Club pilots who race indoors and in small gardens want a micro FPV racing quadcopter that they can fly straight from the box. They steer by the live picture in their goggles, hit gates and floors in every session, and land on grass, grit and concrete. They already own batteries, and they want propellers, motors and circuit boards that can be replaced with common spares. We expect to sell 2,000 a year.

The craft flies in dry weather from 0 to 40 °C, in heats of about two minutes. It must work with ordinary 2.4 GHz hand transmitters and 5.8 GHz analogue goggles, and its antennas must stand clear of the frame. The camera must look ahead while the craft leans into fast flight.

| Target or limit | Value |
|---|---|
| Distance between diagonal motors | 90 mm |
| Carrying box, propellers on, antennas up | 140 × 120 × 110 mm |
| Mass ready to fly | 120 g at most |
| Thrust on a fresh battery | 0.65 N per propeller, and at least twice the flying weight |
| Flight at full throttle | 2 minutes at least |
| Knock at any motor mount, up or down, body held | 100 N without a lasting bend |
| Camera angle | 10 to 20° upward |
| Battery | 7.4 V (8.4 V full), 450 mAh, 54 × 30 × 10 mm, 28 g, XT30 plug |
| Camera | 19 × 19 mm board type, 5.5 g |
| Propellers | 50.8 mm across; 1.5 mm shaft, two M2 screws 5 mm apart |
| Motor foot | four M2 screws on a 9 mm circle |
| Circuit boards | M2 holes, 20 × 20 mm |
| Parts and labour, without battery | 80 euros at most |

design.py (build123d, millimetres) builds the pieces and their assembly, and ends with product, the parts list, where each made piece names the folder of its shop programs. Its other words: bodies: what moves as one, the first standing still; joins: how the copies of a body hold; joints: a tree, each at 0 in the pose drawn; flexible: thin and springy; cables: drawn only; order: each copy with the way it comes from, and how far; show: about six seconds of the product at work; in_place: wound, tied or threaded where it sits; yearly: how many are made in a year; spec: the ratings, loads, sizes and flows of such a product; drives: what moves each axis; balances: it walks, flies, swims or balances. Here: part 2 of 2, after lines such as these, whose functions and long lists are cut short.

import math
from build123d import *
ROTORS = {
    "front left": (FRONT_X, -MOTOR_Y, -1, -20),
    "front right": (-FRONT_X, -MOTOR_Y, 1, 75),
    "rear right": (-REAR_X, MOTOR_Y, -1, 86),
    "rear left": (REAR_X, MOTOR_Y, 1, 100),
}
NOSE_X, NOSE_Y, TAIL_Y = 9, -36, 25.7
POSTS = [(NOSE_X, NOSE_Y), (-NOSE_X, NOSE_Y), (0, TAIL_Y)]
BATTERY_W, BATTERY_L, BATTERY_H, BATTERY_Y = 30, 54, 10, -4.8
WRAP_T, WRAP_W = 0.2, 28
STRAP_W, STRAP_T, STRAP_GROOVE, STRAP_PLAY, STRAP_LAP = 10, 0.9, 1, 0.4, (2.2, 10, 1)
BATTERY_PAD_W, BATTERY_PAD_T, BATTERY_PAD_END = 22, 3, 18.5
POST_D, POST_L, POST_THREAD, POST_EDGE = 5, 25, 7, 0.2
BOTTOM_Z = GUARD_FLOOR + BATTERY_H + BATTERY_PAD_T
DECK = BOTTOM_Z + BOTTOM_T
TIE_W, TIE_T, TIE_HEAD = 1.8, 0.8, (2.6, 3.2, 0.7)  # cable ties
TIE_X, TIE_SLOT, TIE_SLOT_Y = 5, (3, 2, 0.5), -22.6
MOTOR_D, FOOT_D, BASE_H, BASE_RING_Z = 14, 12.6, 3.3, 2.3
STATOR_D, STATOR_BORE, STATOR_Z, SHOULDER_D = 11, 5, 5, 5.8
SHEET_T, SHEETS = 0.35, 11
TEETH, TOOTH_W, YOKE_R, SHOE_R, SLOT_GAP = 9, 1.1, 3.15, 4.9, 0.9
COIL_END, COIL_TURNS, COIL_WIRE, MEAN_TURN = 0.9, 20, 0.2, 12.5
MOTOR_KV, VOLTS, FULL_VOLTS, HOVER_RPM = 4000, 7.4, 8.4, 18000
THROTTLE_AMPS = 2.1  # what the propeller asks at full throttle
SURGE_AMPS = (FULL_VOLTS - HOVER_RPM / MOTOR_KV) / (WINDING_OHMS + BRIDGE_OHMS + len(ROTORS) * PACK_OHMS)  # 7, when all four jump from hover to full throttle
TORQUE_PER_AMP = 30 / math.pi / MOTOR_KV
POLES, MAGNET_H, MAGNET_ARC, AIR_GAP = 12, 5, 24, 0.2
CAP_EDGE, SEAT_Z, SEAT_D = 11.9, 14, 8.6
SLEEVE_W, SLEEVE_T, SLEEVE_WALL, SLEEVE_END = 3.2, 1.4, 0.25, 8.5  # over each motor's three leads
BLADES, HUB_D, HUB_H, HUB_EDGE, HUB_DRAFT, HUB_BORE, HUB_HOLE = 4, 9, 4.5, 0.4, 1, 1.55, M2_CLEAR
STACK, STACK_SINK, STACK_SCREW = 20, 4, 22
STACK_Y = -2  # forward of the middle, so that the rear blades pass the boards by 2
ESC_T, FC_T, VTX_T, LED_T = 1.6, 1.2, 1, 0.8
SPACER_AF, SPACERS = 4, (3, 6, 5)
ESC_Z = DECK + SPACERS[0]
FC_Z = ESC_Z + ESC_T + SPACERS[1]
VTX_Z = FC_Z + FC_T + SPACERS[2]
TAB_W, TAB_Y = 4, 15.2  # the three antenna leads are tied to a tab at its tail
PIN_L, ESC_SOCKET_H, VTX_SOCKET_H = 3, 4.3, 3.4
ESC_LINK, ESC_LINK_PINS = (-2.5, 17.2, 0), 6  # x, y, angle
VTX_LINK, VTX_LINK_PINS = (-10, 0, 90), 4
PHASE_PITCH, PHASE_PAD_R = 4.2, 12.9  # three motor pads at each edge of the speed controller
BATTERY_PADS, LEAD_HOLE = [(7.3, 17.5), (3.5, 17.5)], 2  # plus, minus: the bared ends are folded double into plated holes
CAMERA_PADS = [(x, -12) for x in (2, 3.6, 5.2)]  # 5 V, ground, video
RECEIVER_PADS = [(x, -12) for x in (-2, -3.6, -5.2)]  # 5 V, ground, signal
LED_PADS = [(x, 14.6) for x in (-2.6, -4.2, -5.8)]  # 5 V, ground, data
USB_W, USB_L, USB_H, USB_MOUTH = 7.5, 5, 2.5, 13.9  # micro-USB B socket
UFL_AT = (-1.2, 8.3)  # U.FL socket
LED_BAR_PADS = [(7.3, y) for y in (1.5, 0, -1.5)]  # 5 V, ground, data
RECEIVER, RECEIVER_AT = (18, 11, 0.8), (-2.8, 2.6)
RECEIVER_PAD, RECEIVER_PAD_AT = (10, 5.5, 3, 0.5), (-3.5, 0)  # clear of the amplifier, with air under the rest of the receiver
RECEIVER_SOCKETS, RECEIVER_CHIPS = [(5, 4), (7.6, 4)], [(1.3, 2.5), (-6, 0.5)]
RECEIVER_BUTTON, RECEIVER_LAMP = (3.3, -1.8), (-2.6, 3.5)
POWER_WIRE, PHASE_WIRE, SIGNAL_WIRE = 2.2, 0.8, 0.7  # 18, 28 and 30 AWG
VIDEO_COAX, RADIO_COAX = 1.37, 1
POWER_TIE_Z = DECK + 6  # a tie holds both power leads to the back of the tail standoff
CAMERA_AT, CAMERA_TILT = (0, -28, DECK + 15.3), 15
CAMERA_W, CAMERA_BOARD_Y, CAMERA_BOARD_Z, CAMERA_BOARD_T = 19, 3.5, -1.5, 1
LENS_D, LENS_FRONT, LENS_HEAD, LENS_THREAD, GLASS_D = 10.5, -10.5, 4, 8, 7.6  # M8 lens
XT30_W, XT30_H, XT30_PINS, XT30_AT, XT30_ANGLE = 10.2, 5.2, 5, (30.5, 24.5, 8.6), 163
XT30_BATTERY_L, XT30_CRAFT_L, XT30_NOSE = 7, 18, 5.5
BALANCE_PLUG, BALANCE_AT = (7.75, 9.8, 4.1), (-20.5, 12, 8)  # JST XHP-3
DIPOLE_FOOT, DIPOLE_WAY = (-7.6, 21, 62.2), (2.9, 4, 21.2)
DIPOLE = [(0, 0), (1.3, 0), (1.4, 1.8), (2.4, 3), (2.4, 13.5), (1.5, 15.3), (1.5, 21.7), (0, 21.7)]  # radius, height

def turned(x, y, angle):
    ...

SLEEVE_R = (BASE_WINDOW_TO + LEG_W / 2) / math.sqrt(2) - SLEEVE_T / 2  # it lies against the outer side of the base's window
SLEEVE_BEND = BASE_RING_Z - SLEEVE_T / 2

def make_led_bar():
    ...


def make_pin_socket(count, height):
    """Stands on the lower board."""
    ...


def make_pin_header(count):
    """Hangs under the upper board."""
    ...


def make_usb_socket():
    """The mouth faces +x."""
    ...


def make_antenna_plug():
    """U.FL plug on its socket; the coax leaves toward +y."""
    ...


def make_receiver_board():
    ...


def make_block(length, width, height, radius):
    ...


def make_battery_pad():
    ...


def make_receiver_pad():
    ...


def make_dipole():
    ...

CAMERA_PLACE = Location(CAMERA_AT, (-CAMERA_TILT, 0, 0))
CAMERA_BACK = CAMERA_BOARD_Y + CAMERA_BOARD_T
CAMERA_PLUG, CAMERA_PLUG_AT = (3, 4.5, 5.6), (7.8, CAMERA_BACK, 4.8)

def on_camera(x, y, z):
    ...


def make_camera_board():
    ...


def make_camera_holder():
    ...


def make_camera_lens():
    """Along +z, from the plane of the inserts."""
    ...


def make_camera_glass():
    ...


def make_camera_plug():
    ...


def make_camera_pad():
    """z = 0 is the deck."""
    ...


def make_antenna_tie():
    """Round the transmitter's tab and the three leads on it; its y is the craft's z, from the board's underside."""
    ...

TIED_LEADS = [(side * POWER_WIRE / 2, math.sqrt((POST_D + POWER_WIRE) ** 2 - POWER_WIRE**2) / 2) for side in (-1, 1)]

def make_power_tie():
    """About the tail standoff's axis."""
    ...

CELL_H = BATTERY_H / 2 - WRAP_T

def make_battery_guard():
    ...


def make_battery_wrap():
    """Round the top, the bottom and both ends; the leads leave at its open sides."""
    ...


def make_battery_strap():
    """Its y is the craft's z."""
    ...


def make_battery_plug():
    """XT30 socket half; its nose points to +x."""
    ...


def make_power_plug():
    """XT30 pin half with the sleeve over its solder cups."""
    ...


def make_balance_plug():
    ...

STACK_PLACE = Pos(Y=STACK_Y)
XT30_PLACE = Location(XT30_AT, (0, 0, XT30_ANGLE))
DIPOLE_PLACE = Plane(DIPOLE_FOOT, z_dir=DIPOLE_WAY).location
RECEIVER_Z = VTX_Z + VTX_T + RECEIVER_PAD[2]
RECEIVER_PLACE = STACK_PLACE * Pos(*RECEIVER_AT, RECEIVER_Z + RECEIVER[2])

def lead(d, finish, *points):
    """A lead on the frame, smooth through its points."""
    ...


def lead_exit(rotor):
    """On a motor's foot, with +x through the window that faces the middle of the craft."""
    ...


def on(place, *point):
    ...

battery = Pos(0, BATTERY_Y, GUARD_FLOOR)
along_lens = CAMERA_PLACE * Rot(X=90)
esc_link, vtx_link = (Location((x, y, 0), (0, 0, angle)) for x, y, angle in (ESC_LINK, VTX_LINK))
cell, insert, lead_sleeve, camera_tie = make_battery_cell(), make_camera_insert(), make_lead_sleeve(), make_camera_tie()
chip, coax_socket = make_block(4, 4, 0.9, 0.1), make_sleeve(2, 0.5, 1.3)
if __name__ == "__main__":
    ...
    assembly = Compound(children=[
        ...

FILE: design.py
        STACK_PLACE * Pos(Z=ESC_Z + ESC_T) * esc_link * make_pin_socket(ESC_LINK_PINS, ESC_SOCKET_H),  # Drive socket-1
        STACK_PLACE * Pos(Z=FC_Z) * esc_link * make_pin_header(ESC_LINK_PINS),  # Drive header-1
        STACK_PLACE * Pos(Z=FC_Z + FC_T) * vtx_link * make_pin_socket(VTX_LINK_PINS, VTX_SOCKET_H),  # Video socket-1
        STACK_PLACE * Pos(Z=VTX_Z) * vtx_link * make_pin_header(VTX_LINK_PINS),  # Video header-1
        STACK_PLACE * Pos(USB_MOUTH, 0, FC_Z + FC_T) * make_usb_socket(),  # USB socket-1
        STACK_PLACE * Pos(*UFL_AT, VTX_Z + VTX_T) * make_antenna_plug(),  # Antenna plug-1
        DIPOLE_PLACE * make_dipole(),  # Video dipole-1
        STACK_PLACE * Pos(0, TAB_Y + TIE_W / 2, VTX_Z) * Rot(X=90) * make_antenna_tie(),  # Antenna tie-1
        Pos(*POSTS[2], POWER_TIE_Z - TIE_W / 2) * make_power_tie(),  # Power tie-1
        Pos(*POSTS[2], BOTTOM_Z) * Rot(Y=180) * make_led_bar(),  # LED bar-1
        STACK_PLACE * Pos(*RECEIVER_PAD_AT, VTX_Z + VTX_T) * make_receiver_pad(),  # Receiver pad-1
        STACK_PLACE * Pos(*RECEIVER_AT, RECEIVER_Z) * make_receiver_board(),  # Receiver board-1
        *[RECEIVER_PLACE * Pos(x, y) * chip for x, y in RECEIVER_CHIPS],  # Receiver chip
        RECEIVER_PLACE * Pos(*RECEIVER_BUTTON) * make_block(5, 2.6, 1.3, 0.3),  # Receiver bind button-1
        RECEIVER_PLACE * Pos(*RECEIVER_LAMP) * make_block(1.6, 0.8, 0.7, 0.1),  # Receiver lamp-1
        *[RECEIVER_PLACE * Pos(x, y) * coax_socket for x, y in RECEIVER_SOCKETS],  # Receiver antenna socket
        Pos(Z=DECK) * make_camera_pad(),  # Camera pad-1
        CAMERA_PLACE * make_camera_board(),  # Camera board-1
        CAMERA_PLACE * make_camera_holder(),  # Camera holder-1
        *[CAMERA_PLACE * Pos(side * CAMERA_W / 2) * Rot(Y=-90 * side) * insert for side in (-1, 1)],  # Camera insert
        along_lens * make_camera_lens(),  # Camera lens-1
        along_lens * Pos(Z=-LENS_FRONT - 1.5) * make_camera_glass(),  # Camera glass-1
        CAMERA_PLACE * Pos(CAMERA_PLUG_AT) * make_camera_plug(),  # Camera plug-1
        *[Plane.YZ.offset(side * TIE_X - TIE_W / 2).location * camera_tie for side in (-1, 1)],  # Camera tie
        Pos(Z=BOTTOM_Z - BATTERY_PAD_T) * make_battery_pad(),  # Battery pad-1
        *[battery * Pos(Z=WRAP_T + k * CELL_H) * cell for k in range(2)],  # Battery cell
        battery * make_battery_wrap(),  # Battery wrap-1
        Pos(0, BATTERY_Y) * make_battery_guard(),  # Battery guard-1
        Plane.XZ.offset(-BATTERY_Y - STRAP_W / 2).location * make_battery_strap(),  # Battery strap-1
        XT30_PLACE * make_battery_plug(),  # Battery plug-1
        XT30_PLACE * make_power_plug(),  # Power plug-1
        Pos(BALANCE_AT) * make_balance_plug(),  # Balance plug-1
    ])


def copies(name, each=1, motor=None):
    """Names of a piece's copies: the first ones, or those of one motor."""
    first = 0 if motor is None else motor * each
    return [f"{name}-{first + k + 1}" for k in range(each)]


def put(names, way, travel):
    return {"put": names if isinstance(names, list) else [names], "from": list(way), "travel": travel}


ABOVE, BELOW = (0, 0, 1), (0, 0, -1)
PROPELLERS = ["Front propeller CW-1", "Front propeller CCW-1", "Rear propeller CW-1", "Rear propeller CCW-1"]
bodies, joins, motor_steps = {"frame": []}, [], []
for m, (name, (_, _, _, angle)) in enumerate(ROTORS.items()):
    foot, coils, bell, yoke, axle, washer, circlip = (
        f"{piece}-{m + 1}" for piece in ("Motor base", "Stator winding", "Bell cap", "Rotor flux ring", "Motor shaft", "Shaft shim", "Shaft clip"))
    sheets, magnets = copies("Stator lamination", SHEETS, m), copies("Rotor magnet", POLES, m)
    outers, inners = copies("Bearing outer ring", 2, m), copies("Bearing inner ring", 2, m)
    bodies[f"{name} rotor"] = [bell, yoke, axle, washer, circlip, *magnets, *inners, PROPELLERS[m], *copies("Propeller screw", 2, m)]
    # The sheets are bonded to each other and to the tube, and the magnets in alternating polarity
    joins += [[a, b, "glue"] for a, b in zip([foot, *sheets], sheets)] + [[piece, yoke, "glue"] for piece in magnets]
    # Bearings, shaft and ring each go in with retaining compound as well
    joins += [[piece, foot, "press"] for piece in outers] + [[axle, bell, "press"], [bell, yoke, "press"]]
    # The stack is coated with epoxy before the wire is wound on all of its sheets; the coat is not drawn
    joins += [[coils, sheets[0], "tie"], [circlip, axle, "snap"]]
    motor_steps += [
        {"group": f"{name} stator", "steps": [{"put": [sheets[0]]}, *[put(sheet, ABOVE, 3) for sheet in sheets[1:]], {"put": [coils], "in_place": "wound"}]},
        {"group": f"{name} bell", "steps": [{"put": [bell]}, put(axle, BELOW, 9), put(yoke, BELOW, 4), put(magnets, BELOW, 8)]},
        {"group": f"{name} motor", "steps": [
            {"put": [foot]}, put([outers[0], inners[0]], BELOW, 4), put([outers[1], inners[1]], ABOVE, 4), put(f"@{name} stator", ABOVE, 8),
            {"put": [f"Lead sleeve-{m + 1}"], "in_place": "threaded"},
            put(f"@{name} bell", ABOVE, 14), put(washer, BELOW, 3), put(circlip, (*turned(-1, 0, angle), 0), 9)]},
        put(f"@{name} motor", ABOVE, 10),
        put(copies("Motor screw", 4, m), BELOW, 8),
    ]

CAMERA = {"bought": "FPV board camera 19 x 19, 600 TVL, 1.8 mm lens, 5 V 0.1 A"}
RADIO = {"bought": "2.4 GHz diversity receiver, SBUS, 5 V 0.03 A"}
PACK = {"bought": "lithium polymer battery pack 2S 7.4 V 450 mAh 80C"}  # a racing pack has no fuse or protection board, and is charged off the craft
BALL_BEARING = {"bought": "ball bearing 681XZZ 1.5 x 4 x 2", "material": "bearing steel", "finish": "steel"}
NYLON = {"material": "PA6", "finish": "black plastic"}
PLATE = {"material": "aluminium 7075-T6", "finish": "black anodised"}
TIE = {"bought": "cable tie 1.8 x 100, nylon, 80 N", **NYLON, "flexible": True}
PROPELLER = {"material": "PA6"}
BLACK_STEEL = "blackened steel"
BLACK, RED, YELLOW, WHITE = "black rubber", "#d0302c rubber", "#d8d850 rubber", "#e4e8f4 plastic"


def thread(d, pitch, x, y, z0, z1, male=False):
    return {"male": male, "d": d, "pitch": pitch, "from": [x, y, z0], "to": [x, y, z1]}


def motor_leads(rotor, edge, *way):
    """Three leads side by side: through their sleeve, along the arm, to the pads at one edge of the speed controller."""
    start, middle, outward = lead_exit(rotor), Vector(0, STACK_Y), Vector(*turned(1, 0, edge))
    bend = [(SLEEVE_R + SLEEVE_BEND + x, BASE_RING_Z + z) for x, z in (turned(-SLEEVE_BEND, 0, angle) for angle in (0, 45, 90))]
    spine = [Vector(on(start, r, 0, z)) for r, z in [(SHOE_R, STATOR_Z - COIL_END), *bend, (SLEEVE_END, SLEEVE_T / 2)]] + [Vector(p) for p in way]
    ways = [spine[4] - spine[3]] * 5 + [b - a for a, b in zip(spine[4:], spine[6:] + [middle + outward * (PHASE_PAD_R + 3)])]
    for side in (-1, 0, 1):
        pad = middle + Vector(*turned(PHASE_PAD_R, -side * PHASE_PITCH, edge), ESC_Z + ESC_T + PHASE_WIRE / 2)
        abreast = [p + Vector(-w.Y, w.X).normalized() * side * (PHASE_WIRE + 0.05) for p, w in zip(spine, ways)]
        back = abreast[-1] - pad
        yield lead(PHASE_WIRE, BLACK, *abreast, pad + back.normalized() * 2 + outward * back.dot(outward) * 0.3, pad)


def on_pad(spot, top, d):
    """The end of a lead on a board of the stack."""
    return on(STACK_PLACE, *spot, top + d / 2)


def through_power_tie(k):
    return [(TIED_LEADS[k][0], TAIL_Y + TIED_LEADS[k][1], POWER_TIE_Z + side * TIE_W / 2) for side in (-1, 1)]


def through_antenna_tie(x, d):
    return [on_pad((x, TAB_Y + side * TIE_W / 2), VTX_TOP, d) for side in (-1, 1)]


ESC_TOP, FC_TOP, VTX_TOP, RECEIVER_TOP = ESC_Z + ESC_T, FC_Z + FC_T, VTX_Z + VTX_T, RECEIVER_Z + RECEIVER[2]
BATTERY_END = BATTERY_Y + BATTERY_L / 2
DIPOLE_TOP = on(DIPOLE_PLACE, 0, 0, DIPOLE[-1][1])
WHIP_A, WHIP_B = (7.1, 33, 81.8), (26.2, 38, 73.8)  # where the screen ends
HALF = XT30_PINS / 2

# Rails
#   VBAT 7.4 V (8.4 full): pack -> XT30 -> 18 AWG leads -> speed controller; on by the drive header to the flight controller
#     8 A at full throttle; 28 A for some 50 ms when the throttle jumps from hover to full, which is the most that the pack's 0.06 ohm lets four motors draw
#   5 V, 0.8 A: step-down converter of the flight controller -> transmitter (video header), camera, receiver, LED bar (three leads each)
#   3.3 V: a regulator on each of the three stack boards
# Loads and inputs
#   each motor: its own six-transistor bridge of the speed controller (20 A), three 28 AWG leads; no brake or encoder, the back-EMF is read on the same leads
#     2 A at full throttle, 7 A in that jump; blocked, it draws 20 A until the next commutation fails, then the controller allows a quarter duty and gives up after three starts
#   inertial sensor and battery divider: on the flight controller; receiver: SBUS lead to its serial input
#   camera: video lead -> overlay chip -> video header -> transmitter -> coax -> dipole
#   low battery: the flight controller warns by the video overlay; nothing cuts the motors in flight
#   stop: no button; the motors stop on disarming, on loss of signal or when the XT30 is pulled
cables = [
    *motor_leads("front left", -90, (27, -19.3, 17.6), (20, -17.2, 17.9), (13, -18.6, 19.6), (7.5, -19.2, 21.3)),
    *motor_leads("front right", 180, (-27.5, -19, 17.6), (-22, -15, 17.9), (-18.9, -11.6, 19.4), (-17.6, -8.5, 21.2)),
    *motor_leads("rear right", 90, (-23, 19.4, 17.9), (-18.5, 16.6, 19.6), (-14, 14.2, 22.3), (-9, 12.7, 23)),
    *motor_leads("rear left", 0, (23, 20, 17.6), (19, 16, 18), (17.3, 9.8, 19.6), (17.2, 5, 21.2)),
    # pack to its plug; all power leads are silicone-covered, and bend tightly
    lead(POWER_WIRE, RED, (WRAP_W / 2, BATTERY_END - 1.4, 6.4), (18.2, 20.4, 6.8), (22.6, 18.8, 7), (28.3, 15.1, 7), (33.7, 13, 7.2), (39.3, 12.7, 8), (43, 15, 8.7), (43.8, 19.4, 8.9), (41.4, 23.3, 8.8),
         on(XT30_PLACE, -XT30_BATTERY_L, -HALF, 0)),
    lead(POWER_WIRE, BLACK, (WRAP_W / 2, BATTERY_END - 1.4, 10.4), (18.6, 20.6, 11), (23.3, 19.7, 10.2), (26.8, 18.8, 7.2), (30.6, 19.7, 4.2), (35, 21.8, 2.7), (38.8, 22.8, 3), (41.2, 21.8, 5.2), (40, 20.2, 7.8),
         on(XT30_PLACE, -XT30_BATTERY_L, HALF, 0)),
    # power plug to the speed controller: up through the tie, and on in a slack loop
    lead(POWER_WIRE, RED, on(XT30_PLACE, XT30_CRAFT_L, -1.3, 0), (8, 32.6, 8.5), (2.8, 33.8, 8.9), (-0.6, 33.2, 11.8), (-1.2, 31.8, 16), (-1.1, 30.1, 19.6), *through_power_tie(0),
         (-0.8, 30.2, 26.3), (1.6, 31.6, 27.5), (4.9, 29.8, 27.2), (7, 25.2, 25.8), (7.5, 20, 23.6), on_pad(BATTERY_PADS[0], ESC_TOP, POWER_WIRE)),
    lead(POWER_WIRE, BLACK, on(XT30_PLACE, XT30_CRAFT_L, 1.3, 0), (7.6, 30.1, 8.8), (3.4, 31.3, 10), (1.4, 31.9, 12.8), (1.1, 31.6, 16.2), (1.1, 30.1, 19.6), *through_power_tie(1),
         (1.9, 28.9, 26), (3.6, 27.1, 26.8), (4.2, 23.5, 25.2), (3.9, 19.5, 23.3), on_pad(BATTERY_PADS[1], ESC_TOP, POWER_WIRE)),
    # balance leads
    *[lead(SIGNAL_WIRE, colour, (-WRAP_W / 2, BATTERY_END - 1, 8 + dz / 2), (-17, 21.2, 8 + dz * 0.6), (BALANCE_AT[0] + 0.9, 19.8, 8 + dz * 0.8), (BALANCE_AT[0], BALANCE_AT[1] + BALANCE_PLUG[0] / 2, 8 + dz))
      for colour, dz in ((RED, 2.5), (WHITE, 0), (BLACK, -2.5))],
    # camera; the video lead hangs in a loop
    *[lead(SIGNAL_WIRE, colour, on_camera(CAMERA_PLUG_AT[0], CAMERA_BACK + CAMERA_PLUG[1], CAMERA_PLUG_AT[2] + dz), *way, on_pad(spot, FC_TOP, SIGNAL_WIRE))
      for colour, dz, spot, way in zip((RED, BLACK, YELLOW), (-1.25, 0, 1.25), CAMERA_PADS, (
          [(6.6, -17, 32.6), (3.6, -16.4, 31)],
          [(7, -16.2, 33.6), (4.8, -15.2, 31.6)],
          [(9.3, -16.1, 35), (10.9, -15.8, 32.2), (11, -16.8, 28.8), (9.8, -19, 26.8), (7.6, -20.1, 27.3), (6.1, -18.9, 29.2), (5.5, -16.4, 29.8)]))],
    # receiver
    *[lead(SIGNAL_WIRE, colour, on_pad((x, RECEIVER_AT[1] - RECEIVER[1] / 2 + 1), RECEIVER_TOP, SIGNAL_WIRE), (x, -8.5, 38.7), (x, -14.2, 37.2), (x, -17.3, 33.5), (x, -16.6, 30.2), on_pad((x, y), FC_TOP, SIGNAL_WIRE))
      for colour, (x, y) in zip((RED, BLACK, YELLOW), RECEIVER_PADS)],
    # LED bar
    *[lead(SIGNAL_WIRE, colour, on_pad((x, y), FC_TOP, SIGNAL_WIRE), (x, 15.2, FC_TOP + 1.4), (x - 0.3, 18.8, FC_TOP + 0.5), (x - 1.8, 22 + v / 2, 26.4), (-u - 0.5, TAIL_Y + v - 1, 22), (-u - 0.8, TAIL_Y + v, 18), (-u, TAIL_Y + v, BOTTOM_Z + SIGNAL_WIRE / 2))
      for colour, (x, y), (u, v) in zip((RED, BLACK, WHITE), LED_PADS, LED_BAR_PADS)],
    # antennas, tied to the transmitter's tab before they rise through the top plate
    lead(VIDEO_COAX, BLACK, on(STACK_PLACE, UFL_AT[0], UFL_AT[1] + 3, VTX_TOP + 1.6), *through_antenna_tie(UFL_AT[0], VIDEO_COAX), (-1.4, 17.2, 37), (-1.8, 18.5, 40.4), (-2.3, 18.5, 44), (-4.7, 18.6, 48.6), (-6.7, 19.5, 55.3), DIPOLE_FOOT),
    lead(0.5, WHITE, DIPOLE_TOP, (-3, 25.3, 85), (-0.8, 26, 87.7)),
    lead(RADIO_COAX, BLACK, on(RECEIVER_PLACE, *RECEIVER_SOCKETS[0], 1.3), (1.4, 7.6, 39), (0.4, 10, 36.4), *through_antenna_tie(0.05, RADIO_COAX), (0, 16.6, 36.6), (-0.3, 17.5, 39.6), (-0.6, 17.7, 43), (-0.9, 19, 48.6),
         (-0.1, 21, 54.6), (2.8, 26, 67.1), (5, 30, 75.5), WHIP_A),
    lead(0.6, WHITE, WHIP_A, (6.4, 34, 87.1), (3.3, 33, 92), (0.6, 32, 95.7)),
    lead(RADIO_COAX, BLACK, on(RECEIVER_PLACE, *RECEIVER_SOCKETS[1], 1.3), (3.5, 7.6, 39), (1.7, 10, 36.4), *through_antenna_tie(1.1, RADIO_COAX), (1.1, 16.6, 36.6), (1.1, 17.5, 39.6), (1.1, 17.8, 43), (1.5, 18.6, 47.3),
         (2.9, 20, 51.1), (5.8, 24, 58.4), (10.8, 28, 63.9), WHIP_B),
    lead(0.6, WHITE, WHIP_B, (26.4, 39, 79), (23.9, 39, 85.2), (19.3, 38, 89.9), (13.9, 36, 93.6)),
]

product = {
    "name": "90 mm brushless FPV racing quadcopter",
    "yearly": 2000,
    "pieces": {
        "Bottom plate": {"folder": "bottom_plate", **PLATE},
        "Top plate": {"folder": "top_plate", **PLATE},
        "Standoff": {"folder": "standoff", "material": "aluminium 6061-T6", "finish": "#c80f20 anodised",
                     "threads": [thread(3, 0.5, 0, 0, 0, POST_THREAD), thread(3, 0.5, 0, 0, POST_L, POST_L - POST_THREAD)]},
        # These two go in with thread locker
        "Frame screw": {"bought": "ISO7380 M3x6", "finish": BLACK_STEEL},
        "Tail screw": {"bought": "ISO7380 M3x8", "finish": BLACK_STEEL},
        "Motor base": {"folder": "motor_base", "material": "aluminium 6061-T6", "finish": "black anodised"},
        "Stator lamination": {"folder": "lamination", "material": "electrical steel M270-35A", "finish": "dark grey steel"},
        # Only the wire is bought: it is needle-wound on the stack, and each coil is drawn as one solid
        "Stator winding": {"bought": "motor winding of enamelled copper wire 0.2, 9 coils of 20 turns, delta, 4000 KV", "material": "copper", "finish": "copper", "grams": 0.7},
        "Bearing outer ring": {**BALL_BEARING, "grams": 0.1},
        "Bearing inner ring": {**BALL_BEARING, "grams": 0.03},
        "Bell cap": {"folder": "bell_cap", "material": "aluminium 6061-T6", "finish": "black anodised"},
        "Rotor flux ring": {"folder": "flux_ring", "material": "mild steel S235", "finish": BLACK_STEEL},
        "Rotor magnet": {"bought": "arc magnet N52H, R6.33 x R5.7 x 5, 24 deg", "material": "neodymium", "finish": "nickel", "grams": 0.06},
        "Motor shaft": {"folder": "motor_shaft", "material": "stainless steel 420", "finish": "stainless steel"},
        "Shaft shim": {"bought": "shim washer 1.55 x 2.8 x 0.2", "material": "brass", "finish": "brass", "grams": 0.007},
        "Shaft clip": {"bought": "E-clip DIN 6799 for a 1.2 groove", "material": "spring steel", "finish": BLACK_STEEL, "grams": 0.01, "flexible": True},
        "Lead sleeve": {"bought": "heat-shrink sleeve 2.4, 5.5 long", "material": "polyolefin", "finish": "black plastic", "grams": 0.02, "flexible": True},
        "Motor screw": {"bought": "button head socket screw M2 x 5 with locking patch", "material": "steel", "finish": BLACK_STEEL, "grams": 0.17, "threads": [thread(2, 0.4, 0, 0, 0, -5, male=True)]},
        "Front propeller CW": {"folder": "propeller_cw", **PROPELLER, "finish": "#dcf55a plastic"},
        "Front propeller CCW": {"folder": "propeller_ccw", **PROPELLER, "finish": "#dcf55a plastic"},
        "Rear propeller CW": {"folder": "propeller_cw", **PROPELLER, "finish": "#d2e8fa plastic"},
        "Rear propeller CCW": {"folder": "propeller_ccw", **PROPELLER, "finish": "#d2e8fa plastic"},
        "Propeller screw": {"bought": "socket head propeller screw M2 x 7 with locking patch", "material": "steel", "finish": BLACK_STEEL, "grams": 0.3, "threads": [thread(2, 0.4, 0, 0, 0, -7, male=True)]},
        "Stack screw": {"bought": "nylon countersunk screw M2 x 22, trimmed from 25", **NYLON, "grams": 0.09, "threads": [thread(2, 0.4, 0, 0, -1, -STACK_SCREW, male=True)]},
        "Low spacer": {"bought": "nylon hexagon spacer M2 x 3, tapped through", **NYLON, "grams": 0.03, "threads": [thread(2, 0.4, 0, 0, 0, SPACERS[0])]},
        "Middle spacer": {"bought": "nylon hexagon spacer 2.2 x 6", **NYLON, "grams": 0.07},
        "High spacer": {"bought": "nylon hexagon spacer 2.2 x 5", **NYLON, "grams": 0.06},
        "Stack nut": {"bought": "nylon hexagon nut M2", **NYLON, "grams": 0.02, "threads": [thread(2, 0.4, 0, 0, 0, 1.6)]},
        "Speed controller": {"folder": "speed_controller", "material": "FR4", "finish": "black plastic"},
        "Flight controller": {"folder": "flight_controller", "material": "FR4", "finish": "black plastic"},
        "Video transmitter": {"folder": "video_transmitter", "material": "FR4", "finish": "black plastic"},
        "LED bar": {"folder": "led_bar", "material": "FR4", "finish": "black plastic"},
        "Drive socket": {"bought": "pin socket 1x6, 1.27 mm pitch, 4.3 mm high", **NYLON, "grams": 0.1},
        "Drive header": {"bought": "pin header 1x6, 1.27 mm pitch, 1 mm bar", **NYLON, "grams": 0.08},
        "Video socket": {"bought": "pin socket 1x4, 1.27 mm pitch, 3.4 mm high", **NYLON, "grams": 0.06},
        "Video header": {"bought": "pin header 1x4, 1.27 mm pitch, 1 mm bar", **NYLON, "grams": 0.05},
        "USB socket": {"bought": "micro-USB B socket, surface mount", "material": "stainless steel", "finish": "nickel", "grams": 0.25},
        "Antenna plug": {"bought": "U.FL coaxial socket and plug", "material": "brass", "finish": "gold", "grams": 0.05},
        "Video dipole": {"bought": "5.8 GHz sleeve dipole antenna on 1.37 mm coax", "material": "brass in heat-shrink sleeve", "finish": "#1c1e26 rubber", "grams": 0.9},
        "Receiver pad": {"folder": "receiver_pad", "material": "foam", "finish": "white foam"},
        "Receiver board": {**RADIO, "material": "FR4", "finish": "#14603c plastic", "grams": 0.9},
        "Receiver chip": {**RADIO, "material": "epoxy", "finish": "black plastic", "grams": 0.05},
        "Receiver bind button": {**RADIO, "material": "PA6", "finish": "white plastic", "grams": 0.05},
        "Receiver lamp": {**RADIO, "material": "epoxy", "finish": "#ff2030 plastic", "grams": 0.01},
        "Receiver antenna socket": {**RADIO, "material": "brass", "finish": "gold", "grams": 0.03},
        "Camera pad": {"folder": "camera_pad", "material": "TPU", "finish": "white plastic"},
        "Camera board": {**CAMERA, "material": "FR4", "finish": "#161c20 plastic", "grams": 1.7},
        "Camera holder": {**CAMERA, "material": "ABS", "finish": "black plastic", "grams": 1.2},
        "Camera insert": {**CAMERA, "material": "brass", "finish": "brass", "grams": 0.1},
        "Camera lens": {**CAMERA, "material": "aluminium and glass", "finish": "black anodised", "grams": 2},
        "Camera glass": {**CAMERA, "material": "glass", "finish": "#10141c plastic", "grams": 0.15},
        "Camera plug": {**CAMERA, "material": "PA6", "finish": "white plastic", "grams": 0.2},
        "Camera tie": {**TIE, "grams": 0.15},
        "Antenna tie": {**TIE, "grams": 0.05},
        "Power tie": {**TIE, "grams": 0.07},
        "Battery pad": {"folder": "battery_pad", "material": "foam", "finish": "black foam"},
        "Battery cell": {**PACK, "material": "lithium polymer in foil", "finish": "aluminium", "grams": 12.7},
        "Battery wrap": {**PACK, "material": "PVC", "finish": "#17171b plastic", "grams": 0.8},
        "Battery guard": {"folder": "battery_guard", "material": "TPU", "finish": "#b4180c plastic"},
        "Battery strap": {"bought": "hook-and-loop strap 10 x 130", "material": "fabric", "finish": "black fabric", "grams": 0.6, "flexible": True},
        "Battery plug": {"bought": "XT30 plug, socket half, 15 A, 30 A peak", "material": "PA6 and brass", "finish": "#8c1420 plastic", "grams": 0.8},
        "Power plug": {"bought": "XT30 plug, pin half, 15 A, 30 A peak", "material": "PA6 and brass", "finish": "#b82830 plastic", "grams": 0.9},
        "Balance plug": {"bought": "JST XHP-3 plug, 3 poles", "material": "PA6", "finish": "white plastic", "grams": 0.2},
    },
    "bodies": bodies,
    "joins": joins + [
        ["Drive socket-1", "Speed controller-1", "solder"], ["Drive header-1", "Flight controller-1", "solder"],
        ["Video socket-1", "Flight controller-1", "solder"], ["Video header-1", "Video transmitter-1", "solder"],
        ["USB socket-1", "Flight controller-1", "solder"], ["Antenna plug-1", "Video transmitter-1", "solder"],
        # The foam pads are self-adhesive, and peel off for a repair
        ["Receiver pad-1", "Video transmitter-1", "glue"], ["Receiver board-1", "Receiver pad-1", "glue"], ["Battery pad-1", "Bottom plate-1", "glue"],
        # Two ties pull the camera down on its pad, which is keyed and taped to the deck
        ["Camera pad-1", "Bottom plate-1", "glue"], *[[tie, piece, "tie"] for tie in copies("Camera tie", 2) for piece in ("Camera holder-1", "Bottom plate-1")],
        ["Antenna tie-1", "Video transmitter-1", "tie"], ["Power tie-1", "Standoff-3", "tie"],
        # The strap closes by hook and loop, and opens to change the pack
        ["Battery strap-1", "Bottom plate-1", "tie"], ["Battery strap-1", "Battery guard-1", "tie"], ["Battery strap-1", "Battery cell-1", "tie"],
        ["Power plug-1", "Battery plug-1", "press"],  # its sprung contacts grip, and a hand pulls it apart
        # The camera comes assembled; its lens is screwed in, focused and locked with varnish
        *[[insert, "Camera holder-1", "press"] for insert in copies("Camera insert", 2)], ["Camera lens-1", "Camera holder-1", "glue"], ["Camera glass-1", "Camera lens-1", "glue"], ["Camera plug-1", "Camera board-1", "solder"],
    ],
    "joints": [{"name": name, "type": "hinge", "on": "frame", "moves": f"{name} rotor", "at": [x, y, DECK + STATOR_Z], "axis": [0, 0, sense]}
               for name, (x, y, sense, _) in ROTORS.items()],
    # 29,600 rpm unloaded at 7.4 V, and about 26,000 with the propeller, which then lifts about 55 g (66 g on a full pack)
    "drives": [{"joint": name, "by": [f"Stator winding-{m + 1}", f"Rotor flux ring-{m + 1}"], "speed": VOLTS * MOTOR_KV * 6,
                "rated": round(THROTTLE_AMPS * TORQUE_PER_AMP, 3), "peak": round(SURGE_AMPS * TORQUE_PER_AMP, 3)}
               for m, name in enumerate(ROTORS)],
    "balances": True,
    "cables": cables,
    "order": [
        {"put": ["Bottom plate-1"]},
        *motor_steps,
        put(copies("Stack screw", 4), BELOW, 25),
        put(copies("Low spacer", 4), ABOVE, 22),  # screwed down, they make fixed studs of the four screws
        {"group": "speed controller", "steps": [{"put": ["Speed controller-1"]}, put("Drive socket-1", ABOVE, 5)]},
        put("@speed controller", ABOVE, 20),  # the motor and power leads are soldered now, while its pads lie open
        put(copies("Middle spacer", 4), ABOVE, 18),
        {"group": "flight controller", "steps": [{"put": ["Flight controller-1"]}, put("Drive header-1", BELOW, 5), put(["Video socket-1", "USB socket-1"], ABOVE, 5)]},
        put("@flight controller", ABOVE, 16),  # and now the leads of camera, receiver and LED bar
        put(copies("High spacer", 4), ABOVE, 12),
        {"group": "transmitter", "steps": [{"put": ["Video transmitter-1"]}, put("Video header-1", BELOW, 5), put("Antenna plug-1", ABOVE, 5)]},
        put("@transmitter", ABOVE, 10),
        put(copies("Stack nut", 4), ABOVE, 5),
        put("Receiver pad-1", ABOVE, 5),
        put(["Receiver board-1", *copies("Receiver chip", 2), "Receiver bind button-1", "Receiver lamp-1", *copies("Receiver antenna socket", 2)], ABOVE, 5),
        {"put": ["Antenna tie-1"], "in_place": "tied"},
        put("Camera pad-1", ABOVE, 5),
        put(["Camera board-1", "Camera holder-1", *copies("Camera insert", 2), "Camera lens-1", "Camera glass-1", "Camera plug-1"], (0, *turned(0, 1, -CAMERA_TILT)), 8),
        {"put": copies("Camera tie", 2), "in_place": "tied"},
        put(copies("Standoff", 3), ABOVE, 27),
        put(["Frame screw-4", "Frame screw-5"], BELOW, 8),
        put("LED bar-1", BELOW, 5),
        put("Tail screw-1", BELOW, 10),
        {"put": ["Power tie-1"], "in_place": "tied"},
        put("Top plate-1", ABOVE, 10),
        put(copies("Frame screw", 3), ABOVE, 8),
        put("Video dipole-1", ABOVE, 10),
        put(PROPELLERS, ABOVE, 15),
        put(copies("Propeller screw", 8), ABOVE, 9),
        put("Battery pad-1", BELOW, 5),
        # The pack is bought whole, with both its plugs on their leads; it is listed piece by piece
        {"group": "pack", "steps": [{"put": ["Battery cell-1"]}, put("Battery cell-2", ABOVE, 6), put("Battery wrap-1", (1, 0, 0), 32)]},
        put("@pack", BELOW, 12),
        put("Battery guard-1", BELOW, 8),
        {"put": ["Battery strap-1"], "in_place": "threaded"},
        put(["Power plug-1", "Balance plug-1"], BELOW, 12),
        put("Battery plug-1", (*turned(-1, 0, XT30_ANGLE), 0), 12),
    ],
    "show": [
        {"light": True, "seconds": 0.5},
        {"move": {name: 360 for name in ROTORS}, "seconds": 1.5},
        {"move": {name: 2520 for name in ROTORS}, "seconds": 2, "steady": True},
        {"move": {name: 5400 if sense > 0 else 3960 for name, (_, _, sense, _) in ROTORS.items()}, "seconds": 2, "steady": True},
    ],
    "spec": {"grams": 109.5, "volts": VOLTS, "loads": [{"on": propeller, "newtons": 0.65, "way": [0, 0, 1], "at": [x, y, DECK + SEAT_Z + HUB_H]}  # full thrust
                                                  for propeller, (x, y, _, _) in zip(PROPELLERS, ROTORS.values())]},
}
